**Background**

Metalworkers who finish handrails and tubular frames have to sand round tube after it is welded in place. A flat belt or disc leaves facets, and the tube can't be taken to a machine. They need a hand-held belt sander for round tube, built on a small mains angle grinder and held in both hands.

**Goals**

- Sand tubes of 20 to 60 mm diameter that are fixed at both ends.
- With no more than 200 N of push, lay the belt round at least a third of a 40 mm handrail.
- Offer belt speeds from 6 m/s or less, for stainless steel, to at least 13 m/s.
- Deliver 300 W to the belt at top speed.
- Let the user change the belt without tools, with no more than 60 N of hand force.
- Let the user centre a wandering belt with ordinary spanners.
- Let the user set the motor at different angles to the sanding end.

**Constraints**

- Volume: 4,000 a year.
- Mass: 4 kg at most, without the cord.
- Belts: stock endless abrasive belts, 40 x 760 mm, which vary by 4 mm either way in length.
- Load: 200 N of push on the work, and 200 N sideways at the middle of the side handle.
- Supply: 230 V, double insulated to IEC 62841-1, with no earth. The standard asks for 8 mm of creepage from live parts to metal that can be touched.
- Interfaces: the output spindle keeps the trade's M14 x 2 thread, and the grinder's head takes M8 side handles.
- Environment: dry workshops and building sites, with metal and abrasive dust.
- Maker: a small power-tool maker. Assembly is by hand at a bench, and motors and electrical units are bought complete.

**Design reasoning**

**Finding the belt to go round a tube**

The tube is fixed at both ends, so the belt has to reach it from one side. I run the belt round a triangle: a driven roller on the spindle and two idlers 220 mm apart. The user presses the open span between the idlers onto the tube. With 58 mm flanges, the idlers leave 162 mm between them.

Lying round a third of a 40 mm tube takes far more belt than a straight span has. Fixed rollers with a slack belt would provide it, but a slack belt neither drives nor stays on its rollers. So one idler must give way. A straight slide would need at least 55 mm of travel to free the 100 mm of belt I want, with the roller overhung to one side and grit on the ways. I choose a swinging arm on two plain bushes. It swings in 42 degrees and moves its idler 96 mm. The triangle's perimeter falls from 607 to 505 mm, and the belt can then wrap 135 degrees of a 40 mm tube.

The arm also swings 3 degrees outward from its rest position. The belt gains about 104 mm per radian there, so this takes up 5.5 mm of extra length. A tongue on the frame plate reaches into the arm's folded clevis, and its flanks stop the swing both ways.

**The spring and its posts**

A torsion spring round the pivot needs no room along the arm. It has 4 mm wire, a 28 mm mean diameter and just over eight coils, which gives 62 N mm per degree. Wound 60 degrees at rest, it gives 3.7 N m. The belt pulls at a lever of 107 mm for both strands together, so each strand carries 35 N.

At the inner stop the torque is 6.3 N m. The wire then sees 1.12 x 32 x 6,300 / (π x 4³) = 1,120 MPa, against the 1,220 MPa I allow. At that torque 3.5 mm wire would pass 1,490 MPa even before the curvature factor, so 4 mm stays.

The short leg is 15 mm long and pushes its post with 420 N, 43 mm above the plate. That is 18 N m, or 137 MPa in a 12 mm post with an 8.2 mm bore. An M8 screw through each tall post clamps it to the plate.

**Making the belt pull**

300 W at 15 m/s takes 20 N. A push of 50 N on the tube swings the arm in by about 10 degrees. The spring's 4.4 N m, at a lever of 79 mm, then puts 55 N in the strand that runs onto the driven roller, and the belt wraps that roller by 118 degrees. Bare aluminium, at a friction of 0.2, slips at 19 N. A rubber tyre at 0.4 holds 31 N, or 460 W, so I vulcanise 2.5 mm of nitrile rubber onto an aluminium roller, 50 mm over the tyre.

Driving the belt straight from a 16,700 rpm motor would need a 17 mm roller, hardly larger than the spindle thread. Bevel gears of 12 and 35 teeth bring the spindle to 5,700 rpm, which gives 15 m/s. A constant-speed controller takes the motor down to 5,600 rpm, or 5 m/s.

**Keeping it straight and stiff**

The frame plate and arm are 5 mm S355 steel in one plane, with the grinder on one side and the rollers on the other. At the stop, 200 N of push puts 200 / (2 sin 67.5°) = 108 N in the belt, and so about 216 N on an idler. I design for 300 N. Acting 30 mm from the plate, that bends the M12 axle with 9 N m, or about 95 MPa at the thread root.

Crowned treads centre a good belt, but they can't correct a poor one. The arm therefore rocks on a 4 mm cross pin in the clevis. An M8 screw bears on its tail and tilts the idler about 2 degrees each way, under a lock nut.

The idlers are glass-filled nylon moulded round aluminium tubes, so that the bearings stay tight when the idler warms. A sleeve between the inner rings lets the axle be tightened without loading the balls.

A slit ring on the plate clamps the grinder's 44 mm guard collar. Four fixed screws would hold as well, but would allow only four angles.

**The mains end**

The motor is a bought 800 W universal set in a nylon housing. Its commutator ends 9 mm from the rear bearing. A fan draws air in at the tail and blows it out of the gear case, and a wall keeps that air from the grease. A thumb slider works the switch through a rod. A button pushes a pin into one of three holes in the crown gear and holds the spindle while the roller is screwed on or off; a spring lifts the pin out again.

**Making the pieces**

- **Frame:** plate, arm and clevis are laser cut, which needs no tool at 4,000 a year. The clevis is folded, with its inside radius near the 3 mm thickness. The clamp ring is investment cast in steel, welded on one half only so that the other can close, and bored after welding.
- **Turned parts:** posts, spacers and sleeves come from free-cutting bar. Hub and boss are S355, because they are welded. The spindle is 42CrMo4 with ground seats.
- **Castings:** the gear case and bearing cover are die-cast aluminium, with machining stock on joints and seats.
- **Mouldings:** housing, covers, fan, idlers and handle need draft and even walls.
- **Gears:** sintered and hardened, with straight teeth that leave the die.
- **Springs:** coiled from wire and phosphated.

I buy the motor, brushes, switch, controller, cord set, bearings, bushes, belt and fasteners.

**Putting it together**

The frame, arm and clevis are welded, finished and coated first. The lock goes into the gear case. The motor goes into its housing, followed by baffle, fan, front bearing and pinion, and the case is screwed on. The cover follows with spindle and crown gear. Brushes and wiring come next, then the rear cover.

On the frame, the clevis goes over the plate and the spring goes on slack. Once the posts are tight, the long leg is levered behind the arm post. Idlers, grinder, driven roller and handle follow. The belt goes on last, with the arm pushed in.

**What the brief gets**

- **Tubes of 20 to 60 mm:** met. The flanges stand 162 mm apart at rest and 74 mm at the stop.
- **A third of a 40 mm rail within 200 N:** met, with 135 degrees at about 180 N. At the stop the belt's lever on the arm is only 65 mm, so 6.3 N m makes 97 N in each strand, and 2 x 97 x sin 67.5° = 179 N. This is a trade-off: at 50 N of push the wrap is only about 55 degrees, and the user must roll the tool round the tube.
- **200 N on the work:** the axle sees about 95 MPa and the arm's root about 140 MPa, against yields of 640 MPa for a class 8.8 bolt and 355 MPa for S355. The fatigue of the arm's welded root has still to be worked out. The pivot post's clamped joint also carries the spring. Its screw's preload adds to the bending, so the two must be summed before the joint is tested.
- **Belt speed:** met, 5 to 15 m/s against 6 and 13 m/s.
- **300 W at the belt:** to be tested. At 50 N of push the tyre can carry 460 W, but the motor's output has to be measured.
- **Belt change:** met. 6.3 N m at 134 mm is 47 N of the 60 N allowed, without tools.
- **Belt length:** met, with 5.5 mm of take-up for a belt up to 4 mm too long; a short one draws the arm in.
- **Centring:** the means is there, with two spanners. Its range is to be tested on real belts.
- **Motor angle:** met, by slackening one screw. The spring's tall posts limit the turn on one side.
- **200 N on the handle:** 14 N m bends the 23 mm wide horn to about 150 MPa, or 230 MPa across its 8 mm hole, which S355 bears with its yield of 355 MPa. If the handle works loose, its M8 bolt alone takes 13 N m, or about 490 MPa at the thread root, so it must be kept tight. Nylon creeps under the bolt's clamp, so this stays open until the bolt gets a steel collar that seats on the boss. The same force turns the clamp with 28 N m. Its M6 screw, at 4.5 N m, should hold up to about 50 N m at a friction of 0.15, less whatever force goes into bending the ring. To be tested.
- **Mass:** met by estimate, at 3.5 kg of the 4 kg allowed, without the cord.
- **Insulation:** 9 mm at the rear bearing against 8 mm. The whole tool is to be tested.
- **Dust:** not shown. The bearings are sealed, but the fan draws unfiltered air through the tail's open slots and past the commutator, where metal dust can bridge the 9 mm. A run in dust must settle whether the slots need a filter.
- **Threads:** met, M14 x 2 and M8.

The spring is the piece I watch. It works within a tenth of its limit at the stop, and its fatigue life is to be tested.

design.py (build123d, millimetres) builds the pieces and their assembly, and ends with product, the parts list, where each made piece names the folder of its shop programs. Its other words: bodies: what moves as one, the first standing still; joins: how the copies of a body hold; joints: a tree, each at 0 in the pose drawn; after: joints that move first; holds_by: the pair that keeps a setting, or hand, or load; stops: copies that meet at the end of a range; couples: gears, screws, belts and cables; followers: pushed along until they touch; springs: their two ends; cables: drawn only; order: each copy with the way it comes from, and how far; show: about six seconds of the product at work; stands: false if it is held, hung or bolted down; bends: pressed aside as the other moves; in_place: wound, tied or threaded where it sits; yearly: how many are made in a year; spec: the ratings, loads, sizes and flows of such a product; tolerances: datums, sizes and fits that matter, by piece. Part 1 of 2:

FILE: design.py
"""Tube belt sander: a small angle grinder that drives a 40 x 760 belt round a sprung three-roller frame."""
from functools import cache
from math import acos, atan2, cos, degrees, dist, pi, radians, sin, tan

from build123d import *


# Frame: x and y in the plate from the spindle, z from its front face toward the grinder
PLATE_T, HORN_R, HUB_HOLE, AXLE_HOLE, POST_HOLE, BOSS_D, BOSS_H = 5, 14, 32, 12.4, 8.4, 16, 4
UPPER_IDLER, HANDLE_AT, PIVOT, FIXED_POST = (158, 86), (31, 138.5), (54, -49.5), (29.5, -39)
# Arm: x along the clevis from the pivot. Swung right in, it frees enough belt to wrap 135 degrees of a 40 mm tube, 170 of an 80 mm
ARM_ANGLE, SWING_OUT, SWING_IN = -54, -3, 42
ARM_W, ARM_Y, ARM_ROOT, LOWER_IDLER = 22, -7.5, 66, (129.5, 34.5)
CLEVIS_T, CLEVIS_BEND, CLEVIS_GAP, CLEVIS_FACE, CLEVIS_DEPTH, CLEVIS_END, CLEVIS_EYE = 3, 2.5, 23, 7, 15, 63, 12.5
CHEEK_STARTS = (1, 15.5)  # outer and inner cheek
PIVOT_D, ARBOR_D, ARBOR_L, ARBOR_CAP, WASHER_T, END_PLAY = 12, 21, 41, (26, 1.5), 1.6, 0.4
BUSH_D, BUSH_L, BUSH_FLANGE, BUSH_FLANGE_D, ARBOR_SPIGOT = 14, 10, 1, 18, 18
POST_D, POST_BORE, FIXED_POST_H, POST_SCREW_L, ARM_POST, ARM_POST_H = 12, 8.2, 45, 60, (38, ARM_Y), 9
WIRE, COIL_R, COILS, COIL_PITCH, HOOK, HOOK_END, PRELOAD = 4, 14, 8, 4.2, 40, 2, 60
# Tracking: the arm rocks on a cross pin in the clevis, and a screw in the arm post bears on its tail
HINGE, HINGE_PIN, TRACK_TURN = (51, ARM_Y, -PLATE_T / 2), (4, 28), [-110, 190]  # the screw tilts the idler 2 degrees each way
BLOCK_L, BLOCK_T, TRACK_SPRING_X, TRACK_POCKET = 33, 8, 58.5, (6.5, 5.5)
TRACK_SPRING = dict(wire=1.1, outer=6.2, active_coils=3, free_length=9.8, fitted_length=8)
# Clamp on the guard collar: x through the slit
COLLAR_D, RING_BORE, RING_SEAT, RING_D, RING_H, RING_RELIEF, SLIT, SLIT_ANGLE = 44, 44.05, 12, 52, 24, 1.5, 3, 37
LUG_D, LUG_L, LUG_X, LUG_Z = 12, 25, 28.5, 15
LEAD_IN = 1  # on the ring's mouth and the collar's end

# Rollers: z from the face next to the plate
ROLLER_W, FLANGE_D, TREAD_D, DRIVE_D, DRIVE_FLANGE_D, CROWN = 54, 58, 48, 50, 54, 0.4
POCKETS, POCKET_R, POCKET_ARC = 6, 19.3, 38
IDLER_HUB_D, IDLER_HUB_BORE = 31, 24
IDLER_SEATS = (8, 9.5)  # the far bearing stops on the sleeve, clear of its shoulder
HUB_D, RECESS_D, RECESS_FLOOR, TYRE_T, TYRE_W = 26, 36, 8, 2.5, 43
BELT_W, BELT_T = 40, 0.8
AXLE_D, SPACER_D, SPACER_BORE, SPACER_L, SHIELD_D = 12, 17, 12.2, 3.2, 23
ROLLER_Z = -PLATE_T - SPACER_L
HANDLE_L, GUARD_R, HANDLE_BOLT_Z = 130, 23.5, 5
GRIP = [(13, 15), (14, 33), (15.5, 53), (15.7, 77), (14.7, 101), (17, 116), (18.5, 127)]

# Bearings: bore, outside, width, inner ring
B6001, B6201, B608, B696 = (12, 28, 8, 17.1), (12, 32, 10, 18.4), (8, 22, 7, 12.5), (6, 15, 5, 8.9)
IDLER_SEAT_D, LOWER_SEAT_D, UPPER_SEAT_D, SHAFT_FIT = B6001[1] - 0.025, B6201[1] - 0.02, B696[1] - 0.012, 0.008  # press fits of outer and inner rings

# Grinder head: from where the shafts cross, x forward along the motor, z up the spindle
HEAD_Z, HEAD_ANGLE, STOCK = 44, 29.5, 0.5
CASE_BACK, CASE_SEAT, CASE_FACE, CASE_W, CASE_SPIGOT = -45, -38, -12, 68, 62.8
CASE_SCREWS, COVER_SCREWS, REGISTER_D, FACE_L = 54, 40, 48, 53
# x, half width, shoulder height, half width of the top, its height
CASE_ROWS = [(-44, 33.2, 22, 24, 32.4), (-37.5, 32.6, 20, 23, 31.2), (-30, 31, 15, 20.5, 28.5), (-16, 28.3, 10, 19, 22), (-2, 26.4, 7, 18, 18.3),
             (17, 25.6, 3.5, 16.5, 13.6), (22.5, 25.2, 1.5, 19, 8), (24, 24.6, -2, 20.5, 1.5), (26, 22.5, -3.5, 19, 0)]
# x, half width and height of the floor, half width and height of the roof
DUCTS = [[(-40, 28, 6.6, 16.4, 26.4), (-30, 27.5, 7, 16, 26), (-14, 24.3, 7.6, 15.5, 19)], [(-40, 27, -9.5, 26.5, 10), (-24.8, 26, -9, 25, 9.4)]]
VENTS, VENT_W, VENT_R, VENT_SPAN = (-28, -19.5), 4, 42, 34
OUTLET_R, OUTLET_TOP, OUTLET_W, OUTLET_PITCH = 25, -14, 10, 12.5
SIDE_BOSS, SIDE_BOSS_D = (-18, 32, 1), 17
PANEL, PANEL_DEPTH = [(-14, -15.5), (16, -13.5), (16, 13.5), (-14, 15.5)], 0.5
COVER_W, COVER_BACK, COLLAR_TOP, COLLAR_END = 51, -15.5, -20, -31
LOWER_BEARING, UPPER_BEARING, SPINDLE_SHOULDER, SPINDLE_END = -28, 2, -35, -57
MODULE, PINION_TEETH, CROWN_TEETH, SHIFT, BACKLASH = 1.25, 12, 35, 0.35, 0.12
PINION_FACE, PINION_BORE, PINION_FLAT, CROWN_FACE, CROWN_BORE = -16, 6, 2.5, -7, 10
KEY_W, KEY_L, KEY_SEAT, KEY_Z, SHIM_T = 3, 8, 3.2, -12.5, 0.3  # DIN 6885 key, DIN 988 shim
PINION_D, PINION_HEEL, CROWN_D, CROWN_HEEL, CROWN_HUB, LOCK_HOLE, LOCK_HOLES = 18.6, -22.3, 43.8, -13, 15.6, 6.4, 3
LOCK_R, LOCK_D, LOCK_STROKE, BUTTON_D, BUTTON_TOP, BUTTON_FLOOR = 12, 6, 4, 15, 23, 11
LOCK_SPRING = dict(wire=0.8, outer=11, active_coils=3, free_length=14, fitted_length=10)

# Motor: z along the rotor (the head's x), x toward the frame
SEAM, DECK, BRIDGE_END, TAIL, WALL = -120, -130, -162, -198, 2.5
# z, width, corner radius
FLARE_ROWS = [(-55, 67.6, 11), (-60, 64.5, 15.5), (-65, 59.8, 22), (-70, 57.2, 25), (-75, 56.4, 26)]
ROOM_ROWS = [(CASE_BACK, 63, 8.5), (-54, 62.8, 8.5), (-64, 54.6, 19), (-74, 51.4, 23.5), (-116, 50.4, 23), (-118, 46, 21), (DECK + WALL, 45.6, 20.8)]
TAIL_ROWS = [(SEAM, 55, 25.3), (-145, 54, 24.5), (-176, 48, 21), (-195, 41.5, 16), (TAIL, 38, 14)]
STATOR_D, STATOR_BACK, STATOR_FRONT, STATOR_SCREWS = 50, -108, -68, 41
FRONT_BEARING, FAN_Z, COMMUTATOR_D, COMMUTATOR_END = -32.5, -37, 22, -140
CREEPAGE = 9  # from live parts to metal that can be touched; IEC 62841-1 asks 8
REAR_BEARING = COMMUTATOR_END - CREEPAGE - B608[2]
BOOT_D, WAVE_H, MAGNET = 25, 1.5, (12, 5, 3)
FAN_D, FAN_W, FAN_DISC, FAN_BORE, FAN_BLADES = 50, 11, 2, 10, 18
BAFFLE_D, BAFFLE_EYE, BAFFLE_SEAT, BAFFLE_T, BAFFLE_H, BAFFLE_FLAT = 62.4, 36, -51, 1.6, 3.2, 30.7
WINDOW_RADII, WINDOWS = (16.3, 22.4), [(50, 24), (90, 42), (130, 24)]  # middle and span in degrees, on each side
BRUSH_Z, CARBON, BRUSH_FOOT, BRUSH_SCREW, BRUSH_POST = -135.5, (12.5, 5, 7), 1.4, (19.5, -7.5), (19, 7.5)
# Thumb slider on the left of the barrel, and its rod back to the switch
SLIDER_Z, SLIDER_Y, SLIDER_L, SLIDER_W, SLIDER_LEGS, PEG_W, SWITCH_TRAVEL = -94, 28.3, 25, 12, 12, 4, 5
ROD_W, ROD_T, ROD_Y, ROD_CRANK = 8, 2, (22.9, 17), (-133, -145)
SWITCH, SWITCH_Y, SWITCH_SCREWS, SWITCH_EARS, KNOB_W = (13, 18, 17), 7.7, [(10, 5), (-10, 5)], BRIDGE_END - 8.5, 4
DIAL_X, GLAND_X, TAIL_SCREW_AT, TAIL_WALL, END_WALL = -9, 7.5, (26, 0, -151), 2.2, 2
FUSE_AT, FUSE_D, FUSE_L, CAPACITOR_Y, CAPACITOR, SENSOR_Y, SENSOR = (10.5, -6), 6, 14, -11, (13, 6, 12), -4.8, (6, 4, 3)
PINION_NUT_H, CORD_GUARD_L = 5.2, 46

UP = (Align.CENTER, Align.CENTER, Align.MIN)
DOWN = (Align.CENTER, Align.CENTER, Align.MAX)
AHEAD = (Align.MIN, Align.CENTER, Align.MIN)
FLIP = Rot(180, 0, 0)
IDLER_ENDS = [Pos(), Pos(0, 0, ROLLER_W) * FLIP]


def on_arm(x, y, swing=0):
    """A point of the arm in the plate's coordinates."""
    return tuple(Vector(*PIVOT) + Vector(x, y).rotate(Axis.Z, ARM_ANGLE + swing))[:2]


def tangent(a, b):
    """The straight run between two circles (x, y, r), which lie on its left, or on its right if r is negative."""
    angle = atan2(b[1] - a[1], b[0] - a[0]) - acos((a[2] - b[2]) / dist(a[:2], b[:2]))
    return [Vector(x + r * cos(angle), y + r * sin(angle)) for x, y, r in (a, b)]


def wrapped(circles):
    """The outline that runs anticlockwise round circles; a negative radius is an inside corner."""
    runs = [tangent(a, b) for a, b in zip(circles, circles[1:] + circles[:1])]
    with BuildSketch() as outline:
        with BuildLine():
            for (start, end), (following, _) in zip(runs, runs[1:] + runs[:1]):
                Line(start, end)
                TangentArc(end, following, tangent=end - start)
        make_face()
    return outline.sketch


def turned(*profile):
    """A solid of revolution about z from (radius, z) corners."""
    with BuildPart() as part:
        with BuildSketch(Plane.XZ):
            Polygon(*profile, align=None)
        revolve(axis=Axis.Z)
    return part.part


def barrel(rows, inset=0, ruled=True):
    """A loft along z through rounded squares."""
    with BuildPart() as part:
        for z, width, radius in rows:
            with BuildSketch(Plane.XY.offset(z)):
                RectangleRounded(width - 2 * inset, width - 2 * inset, radius - inset)
        loft(ruled=ruled)
    return part.part


def tube(outside, bore, length):
    with BuildPart() as part:
        Cylinder(outside / 2, length, align=UP)
        Hole(bore / 2)
    return part.part


def tapped(d, drill, thread, depth):
    """A blind tapped hole along +z."""
    return turned((0, 0), (d / 2, 0), (d / 2, thread), (drill / 2, thread), (drill / 2, depth), (0, depth + 0.3 * drill))


# ---- Frame

OUTER_CHEEK, INNER_CHEEK, WEB, BLOCK_FACE = ARM_Y - CLEVIS_GAP / 2, ARM_Y + CLEVIS_GAP / 2, CLEVIS_FACE - CLEVIS_T, HINGE[2] + BLOCK_T / 2
# The plate ends in a tongue inside the clevis; at each end of the swing, one of its flanks lies flat on a cheek
SWING, TONGUE_R = radians(SWING_IN - SWING_OUT), 1.5
TONGUE_L = ((INNER_CHEEK - TONGUE_R) * cos(SWING) - OUTER_CHEEK - TONGUE_R) / sin(SWING)
TONGUE = [(*on_arm(7, OUTER_CHEEK + 4, SWING_IN), 4), (*on_arm(TONGUE_L, INNER_CHEEK - TONGUE_R, SWING_OUT), TONGUE_R),
          (*on_arm(12, INNER_CHEEK + 2.5, SWING_OUT), -2.5)]
PLATE_OUTLINE = [(*UPPER_IDLER, HORN_R), (77, 115.5, -3), (*HANDLE_AT, 11.5), (33.5, 73.5, -8), (-13, 24.5, 12), (-14, -12, 17), (*FIXED_POST, 14),
                 *TONGUE, (*PIVOT, 11), (47, -16, -16), (104.5, 67, -5)]
ARM_OUTLINE = [(ARM_ROOT + 1, ARM_Y - ARM_W / 2 + 1, 1), (91.5, ARM_Y - ARM_W / 2 + 25, 25), (*LOWER_IDLER, HORN_R),
               (79, ARM_Y + ARM_W / 2 + 15, -15), (ARM_ROOT + 1, ARM_Y + ARM_W / 2 - 1, 1)]
PLATE_HOLES = [((0, 0), HUB_HOLE), (UPPER_IDLER, AXLE_HOLE), (PIVOT, POST_HOLE), (FIXED_POST, POST_HOLE)]
HINGE_AXIS = Pos(*HINGE) * Rot(-90, 0, 0)
HINGE_TIGHT, HINGE_FREE, ARBOR_HOLE = HINGE_PIN[0] - 0.02, HINGE_PIN[0] + 0.04, ARBOR_SPIGOT + 0.2


def make_frame_plate():
    with BuildPart() as part:
        extrude(wrapped(PLATE_OUTLINE), PLATE_T, dir=(0, 0, -1))
        for at, d in (*PLATE_HOLES, (HANDLE_AT, 8)):
            with Locations(at):
                Hole(d / 2)
    return part.part


def make_handle_boss():
    """Welded behind the top horn and tapped M8 together with it"""
    return tube(BOSS_D, 8, BOSS_H)


def make_swing_arm():
    with BuildPart() as part:
        extrude(wrapped(ARM_OUTLINE), PLATE_T, dir=(0, 0, -1))
        with Locations(LOWER_IDLER):
            Hole(AXLE_HOLE / 2)
    return part.part


def make_hinge_block():
    """The arm's welded tail, with the hinge pin's hole and the tracking spring's pocket"""
    with BuildPart() as part:
        with Locations((ARM_ROOT - BLOCK_L / 2, *HINGE[1:])):
            Box(BLOCK_L, ARM_W, BLOCK_T)
        with Locations(HINGE_AXIS):
            Hole(HINGE_TIGHT / 2)
        with Locations((TRACK_SPRING_X, ARM_Y, BLOCK_FACE)):
            Hole(TRACK_POCKET[0] / 2, TRACK_POCKET[1])
    return part.part


WEB_EDGES = (OUTER_CHEEK + CLEVIS_BEND, INNER_CHEEK - CLEVIS_BEND)


def clevis_web():
    """The flat between the bends, with its eye round the pivot and a relief where the inner cheek ends."""
    (outer, inner), relief = WEB_EDGES, CHEEK_STARTS[1] - CLEVIS_EYE
    with BuildSketch() as web:
        with BuildLine():
            eye = CenterArc((0, 0), CLEVIS_EYE, 0, 230)
            Polyline(eye @ 1, (CHEEK_STARTS[0], outer), (CLEVIS_END, outer), (CLEVIS_END, inner), (CHEEK_STARTS[1], inner), (CHEEK_STARTS[1], 0))
            CenterArc((CLEVIS_EYE + relief / 2, 0), relief / 2, 0, -180)
        make_face()
    return web.sketch


def make_clevis():
    web = clevis_web()
    with BuildPart() as part:
        for start, side in zip(CHEEK_STARTS, (Keep.BOTTOM, Keep.TOP)):
            with BuildSketch(Plane.YZ.offset(start)):
                with Locations((ARM_Y, CLEVIS_FACE - CLEVIS_DEPTH)):
                    RectangleRounded(CLEVIS_GAP + 2 * CLEVIS_T, 2 * CLEVIS_DEPTH, CLEVIS_BEND + CLEVIS_T)
                    RectangleRounded(CLEVIS_GAP, 2 * (CLEVIS_DEPTH - CLEVIS_T), CLEVIS_BEND, mode=Mode.SUBTRACT)
                    Rectangle(CLEVIS_GAP - 2 * CLEVIS_BEND, 2 * CLEVIS_DEPTH, mode=Mode.SUBTRACT)
                split(bisect_by=Plane.ZX.offset(CLEVIS_FACE - CLEVIS_DEPTH))
                split(bisect_by=Plane.YZ.offset(ARM_Y), keep=side)
            extrude(amount=CLEVIS_END - start)
        extrude(Pos(0, 0, WEB) * web, CLEVIS_T, dir=(0, 0, 1))
        for place, d in ((Pos(), ARBOR_HOLE), (Pos(*ARM_POST), POST_D), (HINGE_AXIS, HINGE_FREE)):
            with Locations(place):
                Hole(d / 2)
    return part.part


ARBOR_Z = WASHER_T + BUSH_FLANGE
PIVOT_HUB = [(ARBOR_SPIGOT / 2, 0), (ARBOR_SPIGOT / 2, CLEVIS_FACE - ARBOR_Z), (ARBOR_D / 2, CLEVIS_FACE - ARBOR_Z), (ARBOR_D / 2, ARBOR_L)]


def make_pivot_hub():
    """Set through the clevis up to its shoulder and welded from behind: it holds a plain bearing in each end, and is the spring's arbor"""
    return turned((BUSH_D / 2, 0), *PIVOT_HUB, (BUSH_D / 2, ARBOR_L))


def clamp_casting():
    with BuildPart() as part:
        with Locations((LUG_X, 0, LUG_Z)):
            Cylinder(LUG_D / 2, LUG_L, rotation=(90, 0, 0))
            Box(LUG_D, LUG_L - 4, LUG_D - 4, align=(Align.MAX, Align.CENTER, Align.CENTER))
        Cylinder(RING_D / 2, RING_H, align=UP)
        Hole(RING_BORE / 2 - STOCK)
        Box(RING_D, SLIT, RING_H, align=AHEAD, mode=Mode.SUBTRACT)
        # The slit half stands clear of the plate, so that it can close
        Box(RING_D, RING_D, RING_RELIEF, align=AHEAD, mode=Mode.SUBTRACT)
    return part.part


def make_clamp_ring():
    with BuildPart() as part:
        add(clamp_casting())
        with Locations((0, 0, RING_H)):
            CounterSinkHole(RING_BORE / 2, RING_BORE / 2 + LEAD_IN, RING_SEAT, 90)
        with Locations(Pos(LUG_X, 0, LUG_Z) * Rot(-90, 0, 0)):
            Cylinder(6.6 / 2, LUG_L, align=UP, mode=Mode.SUBTRACT)
            Cylinder(6 / 2, LUG_L, align=DOWN, mode=Mode.SUBTRACT)
    return part.part


JOURNAL_R, JOURNAL_L = PIVOT_D / 2 - 0.025, ARBOR_L + 2 * BUSH_FLANGE + END_PLAY
PIVOT_POST = [(JOURNAL_R - 0.3, 0), (JOURNAL_R, 0.3), (JOURNAL_R, JOURNAL_L), (ARBOR_CAP[0] / 2, JOURNAL_L), (ARBOR_CAP[0] / 2, JOURNAL_L + ARBOR_CAP[1])]
# The arm post is pressed through the clevis from behind, up to its flange, on a knurl
KNURL_R, ARM_POST_L = POST_D / 2 + 0.03, ARM_POST_H + CLEVIS_T + 1.2
ARM_POST_OUTSIDE = [(POST_D / 2 - 0.5, 0), (POST_D / 2 - 0.1, 0.4), (POST_D / 2 - 0.1, ARM_POST_H - 0.5), (KNURL_R, ARM_POST_H),
                    (KNURL_R, ARM_POST_H + CLEVIS_T), (7.5, ARM_POST_H + CLEVIS_T), (7.5, ARM_POST_L)]


def make_pivot_post():
    return turned((POST_BORE / 2, 0), *PIVOT_POST, (POST_BORE / 2, PIVOT_POST[-1][1]))


def make_fixed_post():
    return tube(POST_D, POST_BORE, FIXED_POST_H)


def make_arm_post():
    return turned((8 / 2, 0), *ARM_POST_OUTSIDE, (8 / 2, ARM_POST_L))  # M8 for the tracking screw


def coil_spring(wire, outer, fitted_length, **_):
    return tube(outer, outer - 2 * wire, fitted_length)


def make_tracking_spring():
    return coil_spring(**TRACK_SPRING)


HOOK_R = (POST_D + WIRE) / 2
SHORT_LEG = tangent((*FIXED_POST, -HOOK_R), (*PIVOT, COIL_R))
LONG_LEG = tangent((*PIVOT, COIL_R), (*on_arm(*ARM_POST), -HOOK_R))
COIL_ANGLE = 360 * COILS + (SHORT_LEG[1] - SHORT_LEG[0]).get_angle(LONG_LEG[1] - LONG_LEG[0])
COIL_H, COIL_Z = COIL_PITCH * COIL_ANGLE / 360, CLEVIS_FACE + WIRE / 2 + 0.1


def spring_path():
    """The wire's centre line from the arm post to the fixed post: hook, long leg, left-hand coil, short leg, hook."""
    def leg(coil, post, way):
        along = (post - coil).normalized()
        hook = JernArc(post, along, HOOK_R, way * HOOK)
        return Line(coil, post), hook, Line(hook @ 1, hook @ 1 + hook % 1 * HOOK_END)

    long, short = [[p - Vector(*PIVOT) for p in run] for run in (LONG_LEG, SHORT_LEG[::-1])]
    coil = Helix(COIL_PITCH, COIL_H, COIL_R, lefthand=True).rotate(Axis.Z, degrees(atan2(long[0].Y, long[0].X)))
    return [*leg(*long, -1)[::-1], coil, *[Pos(0, 0, COIL_H) * edge for edge in leg(*short, 1)]]


def make_tension_spring():
    path = Wire([edge for curve in spring_path() for edge in curve.edges()])
    with BuildPart() as part:
        with BuildSketch(Plane(path @ 0, z_dir=path % 0)):
            Circle(WIRE / 2)
        sweep(path=path)
    return part.part


# ---- Rollers, belt and handle

def tread_section(d, flange_d):
    """Half the section of a roller: a crowned tread between two flanges."""
    half = [(0, 0), (flange_d / 2 - 0.6, 0), (flange_d / 2, 0.6), (flange_d / 2, 2.5), (d / 2 - CROWN, 4)]
    with BuildSketch() as section:
        with BuildLine():
            Polyline(*half[::-1], *[(r, ROLLER_W - z) for r, z in half])
            ThreePointArc(half[-1], (d / 2, ROLLER_W / 2), (d / 2 - CROWN, ROLLER_W - 4))
        make_face()
        fillet(section.vertices().group_by(Axis.X)[1], 1.8)
    return section.sketch


def tread(d, flange_d):
    with BuildPart() as part:
        revolve(Plane.XZ * tread_section(d, flange_d), Axis.Z)
    return part.part


def make_idler_hub():
    """A knurled aluminium tube, so that the bearings stay tight when the idler is warm"""
    with BuildPart() as part:
        add(tube(IDLER_HUB_D, IDLER_HUB_BORE, ROLLER_W))
        for end, depth in zip(IDLER_ENDS, IDLER_SEATS):
            with Locations(end * FLIP):
                CounterSinkHole(IDLER_SEAT_D / 2, IDLER_SEAT_D / 2 + 0.4, depth, 90)
    return part.part


def idler_pockets():
    """Pockets between hub and tread, open at the far face"""
    with BuildPart() as pocket:
        for z, width in ((ROLLER_W, 4.7), (4, 3.6)):
            with BuildSketch(Plane.XY.offset(z)):
                SlotArc(Edge.make_circle(POCKET_R, start_angle=0, end_angle=POCKET_ARC), width)
        loft()
    return [place * pocket.part for place in PolarLocations(0, POCKETS)]

def make_idler():
    pockets = idler_pockets()
    with BuildPart() as part:
        add(tread(TREAD_D, FLANGE_D))
        Hole(IDLER_HUB_D / 2)
        add(pockets, mode=Mode.SUBTRACT)
    return part.part


AXLE_SPACER = [(SPACER_D / 2, 0), (SPACER_D / 2, 1), (SHIELD_D / 2, 1), (SHIELD_D / 2, SPACER_L)]


def make_axle_spacer():
    """Bears on the inner ring, and shields the seal from grit."""
    return turned((SPACER_BORE / 2, 0), *AXLE_SPACER, (SPACER_BORE / 2, SPACER_L))


def make_bearing_sleeve():
    return tube(SPACER_D, SPACER_BORE, ROLLER_W - 2 * B6001[2])


HUB_L, CORE_D = HEAD_Z + SPINDLE_SHOULDER - ROLLER_Z, DRIVE_D - 2 * TYRE_T


def make_drive_roller():
    with BuildPart() as part:
        add(tread(CORE_D, DRIVE_FLANGE_D))
        Cylinder(HUB_D / 2, HUB_L, align=DOWN)
        with Locations((0, 0, RECESS_FLOOR)):
            Cylinder(RECESS_D / 2, ROLLER_W, align=UP, mode=Mode.SUBTRACT)
        Hole(14 / 2)  # M14 x 2 grinder spindle
    return part.part


def make_drive_tyre():
    """Crowned rubber, vulcanised between the drive roller's flanges"""
    with BuildPart() as part:
        with BuildSketch(Plane.XZ):
            with Locations((0, ROLLER_W / 2)):
                Rectangle(DRIVE_FLANGE_D, TYRE_W)
            add(tread_section(DRIVE_D, DRIVE_FLANGE_D), mode=Mode.INTERSECT)
            add(tread_section(CORE_D, DRIVE_FLANGE_D), mode=Mode.SUBTRACT)
        revolve(axis=Axis.Z)
    return part.part


def belt_outline(out):
    return wrapped([(0, 0, DRIVE_D / 2 + out), (*on_arm(*LOWER_IDLER), TREAD_D / 2 + out), (*UPPER_IDLER, TREAD_D / 2 + out)])


def make_belt():
    with BuildPart() as part:
        with BuildSketch():
            add(belt_outline(BELT_T))
            add(belt_outline(0), mode=Mode.SUBTRACT)
        extrude(amount=BELT_W / 2, both=True)
    return part.part


def grip(under=0):
    """Neck, guard flange and waisted grip."""
    curve = [(r - under, z) for r, z in GRIP]
    with BuildPart() as part:
        with BuildSketch(Plane.XZ):
            with BuildLine():
                Spline(*curve)
                Polyline(curve[-1], (17 - under, HANDLE_L), (0, HANDLE_L), (0, 0), (9.5, 0), (10.5, 7), (GUARD_R, 7.6),
                         (GUARD_R, 9.8), (14.5, 11), curve[0])
            make_face()
        revolve(axis=Axis.Z)
    return part.part


def handle_outside():
    with BuildPart() as panels:  # a sunk panel with cross ribs on each side
        with BuildSketch(Plane.XZ):
            with Locations((0, 63)):
                RectangleRounded(19, 84, 8)
                with GridLocations(0, 9, 1, 8):
                    SlotOverall(15, 5.5, mode=Mode.SUBTRACT)
        extrude(amount=20, both=True)
        add(grip(0.7), mode=Mode.SUBTRACT)
    return grip() - panels.part


def handle_hollow():
    return turned((0, 12.5), (9.5, 12.5), (10, 15), (11, 33), (11.6, 53), (12.3, 103), (14.5, 117), (15, HANDLE_L), (0, HANDLE_L))


def handle_bolt():
    return Pos(0, 0, HANDLE_BOLT_Z) * hex_bolt(8, 20)


def make_handle():
    with BuildPart() as part:
        add(handle_outside())
        add(handle_hollow(), mode=Mode.SUBTRACT)
        add(handle_bolt(), mode=Mode.SUBTRACT)
    return part.part


# ---- Grinder head

ALONG_X = Rot(0, 90, 0)
SIDES = [Plane((SIDE_BOSS[0], way * SIDE_BOSS[1], SIDE_BOSS[2]), x_dir=(1, 0, 0), z_dir=(0, way, 0)) for way in (1, -1)]


@cache
def case_outside():
    """The gear case as cast, before its rooms are cored."""
    with BuildPart() as part:
        for x, half, shoulder, top, high in CASE_ROWS:
            with BuildSketch(Plane.YZ.offset(x)) as section:
                with BuildLine():
                    Polyline((-top, high), (-half, shoulder), (-half, CASE_FACE - STOCK), (half, CASE_FACE - STOCK), (half, shoulder), (top, high))
                    ThreePointArc((top, high), (0, high + 1.2), (-top, high))
                make_face()
                fillet(section.vertices().sort_by(Axis.Y)[2:], 2.5)
        shell = loft(ruled=True)
        with BuildPart(mode=Mode.SUBTRACT):  # sunk panel for the label
            with BuildSketch(Plane.XY.offset(BUTTON_FLOOR)) as panel:
                Polygon(*PANEL, align=None)
                fillet(panel.vertices(), 1.5)
            extrude(amount=15)
            add(Pos(0, 0, -PANEL_DEPTH) * shell, mode=Mode.SUBTRACT)
        with BuildSketch(Plane.YZ.offset(CASE_SEAT)):  # pockets for the upper screws
            with Locations((0, CASE_SCREWS / 2 + 4)), GridLocations(CASE_SCREWS + 8, 0, 2, 1):
                RectangleRounded(20, 20, 4)
        extrude(amount=30, taper=-1.5, mode=Mode.SUBTRACT)
        with Locations(ALONG_X):
            add(barrel([(CASE_BACK - STOCK, CASE_W, 11), (CASE_SEAT - 1, CASE_W - 0.6, 10.7), (CASE_SEAT, CASE_W - 2.4, 9.8)]))
            add(turned((0, CASE_BACK - 2.5), (31.8, CASE_BACK - 2.5), (32, CASE_BACK), (32, CASE_SEAT), (25.5, -27), (0, -27)))
        with Locations(*SIDES):  # bosses for an M8 side handle
            Cone(SIDE_BOSS_D / 2, SIDE_BOSS_D / 2 - 0.5, 10, align=DOWN)
            Cone(2.6, 3.1, 10, align=DOWN, mode=Mode.SUBTRACT)
        with Locations((0, -LOCK_R, BUTTON_FLOOR - 5)):  # the collar stands over the lock button, so that the tool can't lie on it
            Cone(13.6, 10, BUTTON_TOP - BUTTON_FLOOR + 6, align=UP)
    return part.part


@cache
def gear_room():
    """Room for the gears, round the bosses of the upper bearing and the lock pin"""
    with BuildPart() as part:
        with BuildSketch(Plane.XY.offset(CASE_FACE - STOCK)):
            Circle(23.5)
        with BuildSketch(Plane.XY.offset(1)):
            Circle(22.8)
        with BuildSketch(Plane.XY.offset(7)):
            Circle(20.4)
        with BuildSketch(Plane((1, 0, 15.3)).rotated((0, 14, 0))):
            Circle(15.2)
        loft(ruled=True)
        with Locations((0, 0, UPPER_BEARING)):
            Cone(10, 11, 20, align=UP, mode=Mode.SUBTRACT)
            with Locations((0, -LOCK_R)):
                Cone(5, 5.5, 10, align=UP, mode=Mode.SUBTRACT)
        with Locations((0, -LOCK_R, BUTTON_FLOOR - 2)):
            Cone(10, 10.6, 12, align=UP, mode=Mode.SUBTRACT)
        with Locations((0, 0, UPPER_BEARING)):
            Cone(7.1, 6.8, 4.5, align=UP)
            Cone(6.3, 6, 6, align=UP)
            with Locations((0, 1.5)):
                add(turned((0, 0), (4, 0), (3.4, 12), (2.6, 13.5), (0, 14.2)))
        with Locations((0, 0, CASE_FACE - STOCK)), GridLocations(COVER_SCREWS, COVER_SCREWS, 2, 2):
            Cone(1.55, 1.25, 8, align=UP)
    return part.part


@cache
def air_room():
    """Fan room, rotor bearing boss, the ducts to the vents and three outlets under the head"""
    shoulder = FRONT_BEARING + B608[2] - STOCK
    with BuildPart() as part:
        for duct in DUCTS:
            for x, half, low, top, high in duct:
                with BuildSketch(Plane.YZ.offset(x)) as section:
                    Polygon((-half, low), (half, low), (top, high), (-top, high), align=None)
                    fillet(section.vertices(), 1.5)
            loft(ruled=True)
        add(turned((0, -13), (26.4, -13), (25.6, 1), (23.4, 8), (15, 22), (0, 22)), mode=Mode.SUBTRACT)  # wall round the gears
        with Locations(ALONG_X):
            add(turned((0, -42), (29, -42), (27.8, -10), (0, -10)), mode=Mode.INTERSECT)
            add(turned((0, CASE_BACK - 2.5), (29.5, CASE_BACK - 2.5), (29, CASE_SEAT), (23.5, -29.5), (0, -29.5)))
            add(turned((0, FRONT_BEARING - 1), (13.8, FRONT_BEARING - 1), (14.4, -10), (0, -10)), mode=Mode.SUBTRACT)
            add(turned((0, FRONT_BEARING - 1), (10.6, FRONT_BEARING - 1), (10.3, shoulder), (9.9, shoulder), (9.55, -17), (0, -17)))
        with BuildSketch(Plane.YZ.offset(-33)) as outlets:
            with Locations((0, OUTLET_TOP)), GridLocations(OUTLET_PITCH, 0, 3, 1):
                Rectangle(OUTLET_W, OUTLET_R, align=(Align.CENTER, Align.MAX))
            Circle(OUTLET_R, mode=Mode.INTERSECT)
            fillet(outlets.vertices(), 1.2)
        extrude(amount=6, taper=2)
    return part.part


@cache
def case_openings():
    """Two curved vents and the pocket of the lock button."""
    with BuildPart() as part:
        near, far = VENT_R - VENT_W / 2, VENT_R + VENT_W / 2
        with Locations(*[(x - VENT_R, 0) for x in VENTS]):
            add(turned((near + 0.3, 18), (far - 0.3, 18), (far + 0.4, 38), (near - 0.4, 38)))
        with BuildSketch(Plane.XY.offset(18)):
            Rectangle(2 * VENT_R, VENT_SPAN)
        extrude(amount=20, taper=-2, mode=Mode.INTERSECT)
        with Locations((0, -LOCK_R, BUTTON_FLOOR)):
            Cone(BUTTON_D / 2 + 0.2, BUTTON_D / 2 + 1.4, 27, align=UP)
    return part.part


def make_gear_case():
    with BuildPart() as part:
        add(case_outside())
        for room in (gear_room(), air_room(), case_openings()):
            add(room, mode=Mode.SUBTRACT)
        # Machined from the cover's side
        with Locations((0, 0, CASE_FACE)):
            Box(FACE_L, CASE_W, 2, align=DOWN, mode=Mode.SUBTRACT)
            Cylinder(REGISTER_D / 2, 2.5, align=UP, mode=Mode.SUBTRACT)
            with GridLocations(COVER_SCREWS, COVER_SCREWS, 2, 2):
                add(tapped(4, 3.3, 8, 10), mode=Mode.SUBTRACT)
        with Locations((0, 0, UPPER_BEARING)):
            Cylinder(UPPER_SEAT_D / 2, B696[2], align=UP, mode=Mode.SUBTRACT)
        with Locations((0, -LOCK_R, 0)):
            Hole(LOCK_D / 2)
        # Machined from the motor's side
        with Locations(ALONG_X):
            add(Pos(0, 0, CASE_BACK - 3) * tube(2 * CASE_W, CASE_SPIGOT, 3), mode=Mode.SUBTRACT)
            with Locations((0, 0, FRONT_BEARING + B608[2])):
                Cylinder(B608[1] / 2, 10, align=DOWN, mode=Mode.SUBTRACT)
            with Locations((0, 0, CASE_SEAT)), GridLocations(CASE_SCREWS, CASE_SCREWS, 2, 2):
                Cylinder(4.5 / 2, 10, align=DOWN, mode=Mode.SUBTRACT)
        with Locations(*SIDES):
            add(FLIP * tapped(8, 6.8, 8, 10), mode=Mode.SUBTRACT)
    return part.part


def cover_body(stock=0):
    """Flange, spigot, guard collar and bearing seat; with stock, as cast."""
    seat, spigot, collar, lean = LOWER_SEAT_D / 2 - stock, REGISTER_D / 2 - 0.02 + stock, COLLAR_D / 2 + stock, 0.5 * stock
    face = CASE_FACE + stock
    with BuildPart() as part:
        add(barrel([(CASE_FACE + STOCK, COVER_W, 6), (COVER_BACK, COVER_W - 0.4, 5.8)]))
        if not stock:
            split(bisect_by=Plane.XY.offset(face), keep=Keep.BOTTOM)
        add(turned((0, CASE_FACE + 2), (spigot - lean, CASE_FACE + 2), (spigot, face), (24.5, COVER_BACK), (24.3, COLLAR_TOP - stock),
                   (collar + lean, COLLAR_TOP - stock), (collar - lean, COLLAR_END + LEAD_IN), (collar - LEAD_IN, COLLAR_END), (0, COLLAR_END)))
        add(turned((0, CASE_FACE + 2), (22.5, CASE_FACE + 2), (22.3, -13.6), (21.4, -14.5), (seat + lean, -14.5), (seat - lean, LOWER_BEARING + stock),
                   (13.5, LOWER_BEARING + stock), (13.3, COLLAR_END), (0, COLLAR_END)), mode=Mode.SUBTRACT)
    return part.part


GEAR_BACK = LOWER_BEARING + B6201[2]
CIRCLIP_GROOVE = (33.7, 1.3)  # DIN 472, 32 x 1.2


def make_bearing_cover():
    with BuildPart() as part:
        add(cover_body())
        with Locations((0, 0, GEAR_BACK)):
            Cylinder(CIRCLIP_GROOVE[0] / 2, CIRCLIP_GROOVE[1], align=UP, mode=Mode.SUBTRACT)
        with GridLocations(COVER_SCREWS, COVER_SCREWS, 2, 2):
            Hole(4.5 / 2)
    return part.part


CLIP_GROOVE, CLIP_Z = (8, 1.05), CROWN_FACE + 0.4
CROWN_BACK = GEAR_BACK + SHIM_T  # the shim is picked from 0.1 to 0.5 to set the mesh, and the gear is pressed down on it
# The lower bearing locates the spindle, and its tip floats in the top one
TIP_R, GEAR_R, SEAT_R, TIP_ROOT = B696[0] / 2 - 0.01, CROWN_BORE / 2 + SHAFT_FIT, (B6201[0] + SHAFT_FIT) / 2, UPPER_BEARING - 0.4
SPINDLE_TOP = [(2.6, 6.5), (TIP_R, 6.1), (TIP_R, TIP_ROOT), (3.6, TIP_ROOT), (GEAR_R, 0.2), (GEAR_R, GEAR_BACK - 0.2),
               (5.6, GEAR_BACK - 0.2), (SEAT_R, GEAR_BACK - 0.6), (SEAT_R, LOWER_BEARING), (9, LOWER_BEARING), (12.5, LOWER_BEARING - 1.5)]
SPINDLE_NOSE = [(5.5, SPINDLE_END), (7, SPINDLE_END + 1.5), (7, SPINDLE_SHOULDER), (12.5, SPINDLE_SHOULDER)]  # M14 x 2
THREAD_RELIEF = (11, 3)


def make_gear_key():
    with BuildPart() as part:
        with BuildSketch(Plane.YZ.offset(KEY_SEAT)):
            with Locations((0, KEY_Z)):
                SlotOverall(KEY_L, KEY_W, rotation=90)
        extrude(amount=KEY_W)
    return part.part


def make_spindle():
    with BuildPart() as part:
        add(turned((0, SPINDLE_END), *SPINDLE_NOSE, *SPINDLE_TOP[::-1], (0, SPINDLE_TOP[0][1])))
        for z, groove in ((CLIP_Z, CLIP_GROOVE), (SPINDLE_SHOULDER - THREAD_RELIEF[1], THREAD_RELIEF)):
            add(Pos(0, 0, z) * tube(16, *groove), mode=Mode.SUBTRACT)
        add(make_gear_key(), mode=Mode.SUBTRACT)
    return part.part


def bevel_gear(blank, teeth, mate, shift):
    """Straight 20 degree bevel teeth with their apex at the origin."""
    cone, pitch, pressure = atan2(teeth, mate), MODULE * teeth / 2, radians(20)
    back = pitch / cos(cone)
    base, root, tip = back * cos(pressure), back + MODULE * (shift - 1.25), back + MODULE * (shift + 1.15)
    half_gap = (MODULE * (pi / 2 - 2 * shift * tan(pressure)) + BACKLASH) / (2 * back)

    def flank(r):
        roll = acos(min(base / r, 1))
        angle = half_gap + tan(roll) - roll - tan(pressure) + pressure - 0.25 * max(1 - r / base, 0)
        return r * sin(angle), r * cos(angle) - back

    with BuildPart() as gap:
        for k in (0.55, 1.2):
            right = [(k * x, k * y) for x, y in map(flank, (root, back, tip))]
            left = [(-x, y) for x, y in right]
            with BuildSketch(Plane((k * pitch, 0, -k * pitch / tan(cone)), x_dir=(0, 1, 0), z_dir=(sin(cone), 0, -cos(cone)))):
                with BuildLine():
                    ThreePointArc(*right)
                    Polyline(right[2], (0, 3 * k * MODULE), left[2])
                    ThreePointArc(*left[::-1])
                    Line(left[0], right[0])
                make_face()
        loft(ruled=True)
    with BuildPart() as part:
        add(turned(*blank))
        with PolarLocations(0, teeth):
            add(gap.part, mode=Mode.SUBTRACT)
    return part.part


def flatted(bore, flat):
    """The pinion's bore, with the flat that carries its torque."""
    with BuildPart() as part:
        with BuildSketch():
            Circle(bore / 2)
            split(bisect_by=Plane.YZ.offset(flat + 0.04), keep=Keep.BOTTOM)
        extrude(amount=60, both=True)
    return part.part


def make_pinion():
    back = FRONT_BEARING + B608[2]
    blank = [(0, PINION_FACE), (6.8, PINION_FACE), (9.1, -21.4), (9.1, PINION_HEEL), (0, PINION_HEEL)]
    with BuildPart() as part:
        add(bevel_gear(blank, PINION_TEETH, CROWN_TEETH, SHIFT))
        add(turned((0, PINION_HEEL), (PINION_D / 2, PINION_HEEL), (PINION_D / 2, back + 1), (6, back + 1), (6, back), (0, back)))
        add(flatted(PINION_BORE, PINION_FLAT), mode=Mode.SUBTRACT)
    return part.part


def keyed(bore):
    """The crown gear's bore and keyway."""
    with BuildPart() as part:
        with BuildSketch() as section:
            Rectangle(KEY_SEAT + KEY_W + 0.2, KEY_W + 0.2, align=(Align.MIN, Align.CENTER))
            fillet(section.vertices(), 0.15)
            Circle(bore / 2)
        extrude(amount=60, both=True)
    return part.part


def make_crown_gear(bore=CROWN_BORE):
    blank = [(0, CROWN_FACE), (15.6, CROWN_FACE), (16.4, -5), (CROWN_D / 2, -6.7), (CROWN_D / 2, CROWN_HEEL),
             (CROWN_HUB / 2, CROWN_HEEL), (CROWN_HUB / 2, CROWN_BACK), (CROWN_BORE / 2 + 0.7, CROWN_BACK), (CROWN_BORE / 2 + 0.2, CROWN_BACK + 0.3),
             (0, CROWN_BACK + 0.3)]
    with BuildPart() as part:
        add(bevel_gear(blank, CROWN_TEETH, PINION_TEETH, -SHIFT))
        add(keyed(bore), mode=Mode.SUBTRACT)
        with PolarLocations(LOCK_R, LOCK_HOLES, -90):
            Hole(LOCK_HOLE / 2)
    return part.part


PIN_R, PIN_GROOVE = LOCK_D / 2 - 0.03, (5, 0.75)
PIN_TIP, PIN_TOP = CROWN_FACE + 1, BUTTON_TOP - 2
PIN_GROOVES = (UPPER_BEARING, PIN_TOP - 2.5)  # upper edges: one takes the clip, the other keys the button


def make_lock_pin():
    with BuildPart() as part:
        with Locations((0, 0, PIN_TIP)):
            Cylinder(PIN_R, PIN_TOP - PIN_TIP, align=UP)
        chamfer(part.edges().filter_by(GeomType.CIRCLE), 0.4)
        for z in PIN_GROOVES:
            add(Pos(0, 0, z - PIN_GROOVE[1]) * tube(LOCK_D, *PIN_GROOVE), mode=Mode.SUBTRACT)
    return part.part


def make_lock_button():
    r, rim = BUTTON_D / 2, BUTTON_FLOOR + LOCK_STROKE
    with BuildPart() as part:
        add(turned((0, BUTTON_TOP - 0.4), (3, BUTTON_TOP - 0.4), (3.5, BUTTON_TOP), (r - 1, BUTTON_TOP), (r - 0.15, BUTTON_TOP - 0.8), (r, rim),
                   (r - 1.3, rim), (r - 1.4, PIN_TOP), (4.5, PIN_TOP), (4.4, rim), (0, rim)))
        add(make_lock_pin(), mode=Mode.SUBTRACT)
    return part.part


def make_lock_spring():
    return coil_spring(**LOCK_SPRING)


# ---- Motor body

BRUSH_SEATS = [Rot(0, 0, 0), Rot(0, 0, 180)]
TAIL_SCREW = Plane(TAIL_SCREW_AT, x_dir=(0, 1, 0), z_dir=(1, 0, 0))
KNOB_Z = BRIDGE_END - (SWITCH[2] + SWITCH_TRAVEL) / 2


@cache
def housing_outside():
    with BuildPart() as part:
        add(barrel([(CASE_BACK, CASE_W, 11), FLARE_ROWS[0]]))
        add(barrel(FLARE_ROWS, ruled=False))
        add(barrel([FLARE_ROWS[-1], TAIL_ROWS[0]]))
        # Under the rear cover: spigot, closed bearing bridge, and blind bosses for cover, switch and brush holders
        with BuildPart():
            with Locations((0, 0, DECK)):
                Box(CASE_W, CASE_W, SEAM - DECK, align=UP)
            with Locations(TAIL_SCREW):
                Cone(4.1, 3.8, 13, align=DOWN)
            add(barrel(TAIL_ROWS[:3], TAIL_WALL + 0.1), mode=Mode.INTERSECT)
            with BuildSketch(Plane.XY.offset(SEAM)):
                add(rod_slot(6))
            extrude(amount=DECK - SEAM, taper=-3, mode=Mode.SUBTRACT)
        add(turned((0, DECK), (16, DECK), (15.2, BRIDGE_END), (0, BRIDGE_END)))
        with Locations((0, 0, SWITCH_EARS)), Locations(*SWITCH_SCREWS):
            Cone(3, 3.2, BRIDGE_END - SWITCH_EARS, align=UP)
        with Locations(*[Pos(*xy, SWITCH_EARS) for xy in SWITCH_SCREWS], *[seat * Pos(*BRUSH_SCREW, DECK) for seat in BRUSH_SEATS]):
            Cone(1.2, 1.1, 9, align=UP, mode=Mode.SUBTRACT)
    return part.part


def ribs(first, *crest):
    """Four ribs that stand in from the wall to a rising line of (radius, z)."""
    bottom, top = crest[0][1], crest[-1][1]
    with BuildPart() as part:
        with BuildSketch(Plane.XY.offset(top)):
            with PolarLocations(CASE_W / 2 - 5, 4, first):
                Polygon((-5, -0.3), (5, -1), (5, 1), (-5, 0.3), align=None)
        extrude(amount=bottom - top, taper=-0.55)
        add(turned(*crest, (0, top), (0, bottom)), mode=Mode.SUBTRACT)
    return part.part


def rod_slot(depth):
    return Pos(0, ROD_Y[0]) * Rectangle(ROD_W + 0.5, depth)

@cache
def housing_room():
    """The inside, with screw bosses, ribs, air windows and the rear bearing's seat"""
    floor, seat, ledge, grip, rest = DECK + WALL, BOOT_D / 2, REAR_BEARING - WAVE_H, STATOR_D / 2 - 0.04, BAFFLE_D / 2 - 2.5
    with BuildPart() as part:
        add(barrel(ROOM_ROWS))
        with Locations((0, 0, CASE_BACK)), GridLocations(CASE_SCREWS + 5, CASE_SCREWS + 5, 2, 2):
            Cone(7.9, 7.5, 22, align=DOWN, mode=Mode.SUBTRACT)
        with Locations((0, 0, STATOR_BACK)), GridLocations(STATOR_SCREWS + 3, 0, 2, 1):
            Cone(5.3, 5, 22, align=DOWN, mode=Mode.SUBTRACT)
        with Locations(*BRUSH_SEATS), Locations((BRUSH_SCREW[0] + 1.4, BRUSH_SCREW[1] + 0.6, floor)):
            Cone(4.6, 4.4, 8.5, align=UP, mode=Mode.SUBTRACT)
        # Four crush ribs grip the stator along its whole stack, with a lead-in and no draft on their narrow crests; four more carry the baffle
        add(ribs(45, (grip, floor), (grip, STATOR_FRONT), (grip + 1, STATOR_FRONT + 4)), mode=Mode.SUBTRACT)
        add(ribs(0, (rest - 0.3, BAFFLE_SEAT - 14), (rest, BAFFLE_SEAT)), mode=Mode.SUBTRACT)
        add(turned((0, floor), (13.5, floor), (13.1, REAR_BEARING + 9), (seat, REAR_BEARING + B608[2]), (seat, ledge),
                   (8.5, ledge), (8.3, BRIDGE_END + END_WALL), (0, BRIDGE_END + END_WALL)))
        inner, outer = WINDOW_RADII
        for middle, span in WINDOWS:
            with BuildSketch(*[Plane.XZ.rotated((0, 0, side + middle - span / 2)) for side in (0, 180)]):
                Polygon((inner, DECK), (outer, DECK), (outer, floor), (inner, floor), align=None)
            revolve(axis=Axis.Z, revolution_arc=span)
        with BuildSketch(Plane.XY.offset(SEAM)):
            add(rod_slot(2 * ROD_T + 0.3))
        extrude(amount=5, taper=-0.6)
        with Locations((0, 0, CASE_BACK)), GridLocations(CASE_SCREWS, CASE_SCREWS, 2, 2):
            Cone(1.45, 1.6, 12.5, align=DOWN)
        with Locations((0, 0, STATOR_BACK)), GridLocations(STATOR_SCREWS, 0, 2, 1):
            Cone(1.42, 1.6, 18, align=DOWN)
    return part.part & housing_outside()


def housing_side_holes():
    """Two windows for the brushes and their air, the slider's slot, and the blind pilot of the rear cover's screw"""
    with BuildPart() as window:
        with BuildSketch(Plane.YZ.offset(10)):
            with Locations((0, BRUSH_Z)):
                RectangleRounded(15, CARBON[2] + 1.4, 1)
        extrude(amount=18, taper=-1)
    with BuildPart() as slot:
        with Locations((0, SLIDER_Y - 1, SLIDER_Z + SWITCH_TRAVEL / 2)):
            Box(PEG_W + 0.4, 6, SLIDER_LEGS + SWITCH_TRAVEL)
    return [*[seat * window.part for seat in BRUSH_SEATS], slot.part, TAIL_SCREW * turned((0, 2), (1.48, 2), (1.33, -10.3), (0, -10.3))]


def make_motor_housing():
    with BuildPart() as part:
        add(housing_outside())
        add(housing_room(), mode=Mode.SUBTRACT)
        add(housing_side_holes(), mode=Mode.SUBTRACT)
    return part.part


def tail_room():
    return barrel([*TAIL_ROWS[:-1], (TAIL + END_WALL, 40, 15)], TAIL_WALL)


def tail_vents():
    """Three inlet slots on each side."""
    with BuildPart() as part:
        with BuildSketch(Plane.XZ.offset(17)):
            with Locations((0, -174)), GridLocations(6.5, 0, 3, 1):
                SlotOverall(40, 2.8, rotation=90)
        extrude(amount=12, taper=-1.5)
        mirror(about=Plane.XZ)
    return part.part


def tail_underside():
    """The screw's seat"""
    with BuildPart() as part:
        with Locations(TAIL_SCREW):
            Cylinder(4 / 2, 4, align=DOWN)
            Cylinder(7 / 2, 2, align=UP)
    return part.part


def tail_end_holes():
    """Panel cut-outs for the speed controller and an M12 gland"""
    with BuildPart() as part:
        with BuildSketch(Plane.XY.offset(TAIL)):
            with Locations((DIAL_X, 0)):
                Rectangle(11.2, 18.4)
            with Locations((GLAND_X, 0)):
                Circle(12.2 / 2)
        extrude(amount=END_WALL)
    return part.part


def make_rear_cover():
    with BuildPart() as part:
        add(barrel(TAIL_ROWS))
        for opening in (tail_room(), tail_vents(), tail_underside(), tail_end_holes()):
            add(opening, mode=Mode.SUBTRACT)
    return part.part


def fan_moulding():
    with BuildPart() as part:
        Cylinder(FAN_D / 2, FAN_DISC, align=DOWN)
        Cone(7.3, 7.5, FAN_W, align=DOWN)
        with BuildSketch(Plane.XY.offset(-FAN_DISC)):
            with PolarLocations(19, FAN_BLADES):
                Rectangle(11, 1.5)
        extrude(amount=FAN_DISC - FAN_W, taper=1)
        Cone(FAN_BORE / 2 - 0.1, FAN_BORE / 2 - 0.25, FAN_W, align=DOWN, mode=Mode.SUBTRACT)
    return part.part


def make_fan():
    with BuildPart() as part:
        add(fan_moulding())
        Hole(FAN_BORE / 2)
    return part.part


def make_fan_baffle():
    """Covers the blades, so that the fan draws through the motor; the gear case's spigot keeps it on its ribs"""
    rim, eye = BAFFLE_D / 2, BAFFLE_EYE / 2
    with BuildPart() as part:
        add(turned((eye + 0.8, 0), (rim, 0), (rim - 0.1, BAFFLE_H), (rim - BAFFLE_T, BAFFLE_H), (rim - 2 * BAFFLE_T, BAFFLE_T), (eye, BAFFLE_T), (eye, 0.8)))
        split(bisect_by=Plane((BAFFLE_FLAT, 0, 0), z_dir=(1, 0, 0.02)), keep=Keep.BOTTOM)  # a flat for the gate
    return part.part


def make_switch_slider():
    """A ribbed thumb piece; its peg drives the rod, and two barbed legs snap through it"""
    end, leg, under = SLIDER_L / 2, SLIDER_LEGS / 2, ROD_Y[0] - 0.05 - SLIDER_Y
    side = Plane((0, SLIDER_Y, SLIDER_Z), x_dir=(0, 0, 1), z_dir=(-1, 0, 0))
    with BuildPart() as part:
        with BuildSketch(side):
            Polygon((-end, 0), (end, 0), (end, 1.2), (end - 2, 2), (2 - end, 2), (-end, 1.2), align=None)
            with Locations((0, 2)), GridLocations(4, 0, 5, 1):
                Trapezoid(2.4, 0.9, 55, align=(Align.CENTER, Align.MIN))
        extrude(amount=SLIDER_W / 2, both=True, taper=1)
        with BuildSketch(side):
            Polygon((leg, 1), (leg - 1.2, 1), (leg - 1.2, under), (leg - 1.7, under), (leg - 0.9, under - 1), (leg, under - 1), align=None)
            mirror(about=Plane.YZ)
            with Locations((0, 1)):
                Rectangle(3, 1 - under, align=(Align.CENTER, Align.MAX))
        extrude(amount=PEG_W / 2, both=True)
    return part.part


def rod_blank():
    (high, low), (front, back) = ROD_Y, ROD_CRANK
    underside = [(high, SLIDER_Z + SLIDER_L / 2), (high, front), (low, back), (low, KNOB_Z - 4.5)]
    with BuildPart() as part:
        with BuildSketch(Plane.YZ):
            Polygon(*underside, *[(y + ROD_T, z) for y, z in underside[::-1]], align=None)
        extrude(amount=ROD_W / 2, both=True)
    return part.part


def make_switch_rod():
    """Runs between the stator's flat and the wall, and its eye takes the switch's knob"""
    with BuildPart() as part:
        add(rod_blank())
        with BuildSketch(Plane.ZX):
            with Locations((KNOB_Z, 0)):
                Rectangle(KNOB_W + 0.3, KNOB_W + 0.3)
            with Locations((SLIDER_Z, 0)):
                Rectangle(3.1, PEG_W + 0.2)
                with GridLocations(SLIDER_LEGS - 0.3, 0, 2, 1):
                    Rectangle(2.2, PEG_W + 0.2)
        extrude(amount=SLIDER_Y, mode=Mode.SUBTRACT)
    return part.part


# ---- Bought parts

def make_stator():
    with BuildPart() as part:
        with BuildSketch(Plane.XY.offset(STATOR_BACK - 12)):  # field coils
            Circle(21)
            Rectangle(22, STATOR_D, mode=Mode.INTERSECT)
        extrude(amount=STATOR_FRONT - STATOR_BACK + 24)
        with BuildSketch(Plane.XY.offset(STATOR_BACK)):  # stack, with flats and pole gaps that pass the air
            Circle(STATOR_D / 2)
            Rectangle(STATOR_D, 43, mode=Mode.INTERSECT)
            Rectangle(34, 16, mode=Mode.SUBTRACT)
            with GridLocations(STATOR_SCREWS, 0, 2, 1):
                Circle(4.2 / 2, mode=Mode.SUBTRACT)
        extrude(amount=STATOR_FRONT - STATOR_BACK)
        Hole(31 / 2, -DECK)
    return part.part


def make_rotor():
    front, rear, knurl = FRONT_BEARING + B608[2] - 0.2, REAR_BEARING + B608[2], FAN_BORE / 2 + 0.04
    end, seat = PINION_FACE + PINION_NUT_H, (B608[0] + SHAFT_FIT) / 2
    with BuildPart() as part:
        add(turned((0, end), (2.97, end), (2.97, front), (seat, front), (seat, FRONT_BEARING), (knurl, FRONT_BEARING), (knurl, -55), (11, -55), (14, -60),
                   (14, STATOR_FRONT), (15, STATOR_FRONT), (15, STATOR_BACK), (14, STATOR_BACK), (14, -117), (COMMUTATOR_D / 2, -123),
                   (COMMUTATOR_D / 2, COMMUTATOR_END), (5, COMMUTATOR_END), (5, rear), (seat, rear), (seat, REAR_BEARING), (0, REAR_BEARING)))
        with Locations((0, 0, REAR_BEARING)):
            Cylinder(MAGNET[1] / 2 + 0.02, MAGNET[2], align=DOWN)
        with Locations((PINION_FLAT, 0, front)):
            Box(2, 6, 15, align=AHEAD, mode=Mode.SUBTRACT)
    return part.part


def make_brush():
    with BuildPart() as part:
        with Locations(((COMMUTATOR_D + CARBON[0]) / 2, 0, BRUSH_Z)):
            Box(*CARBON)
    return part.part
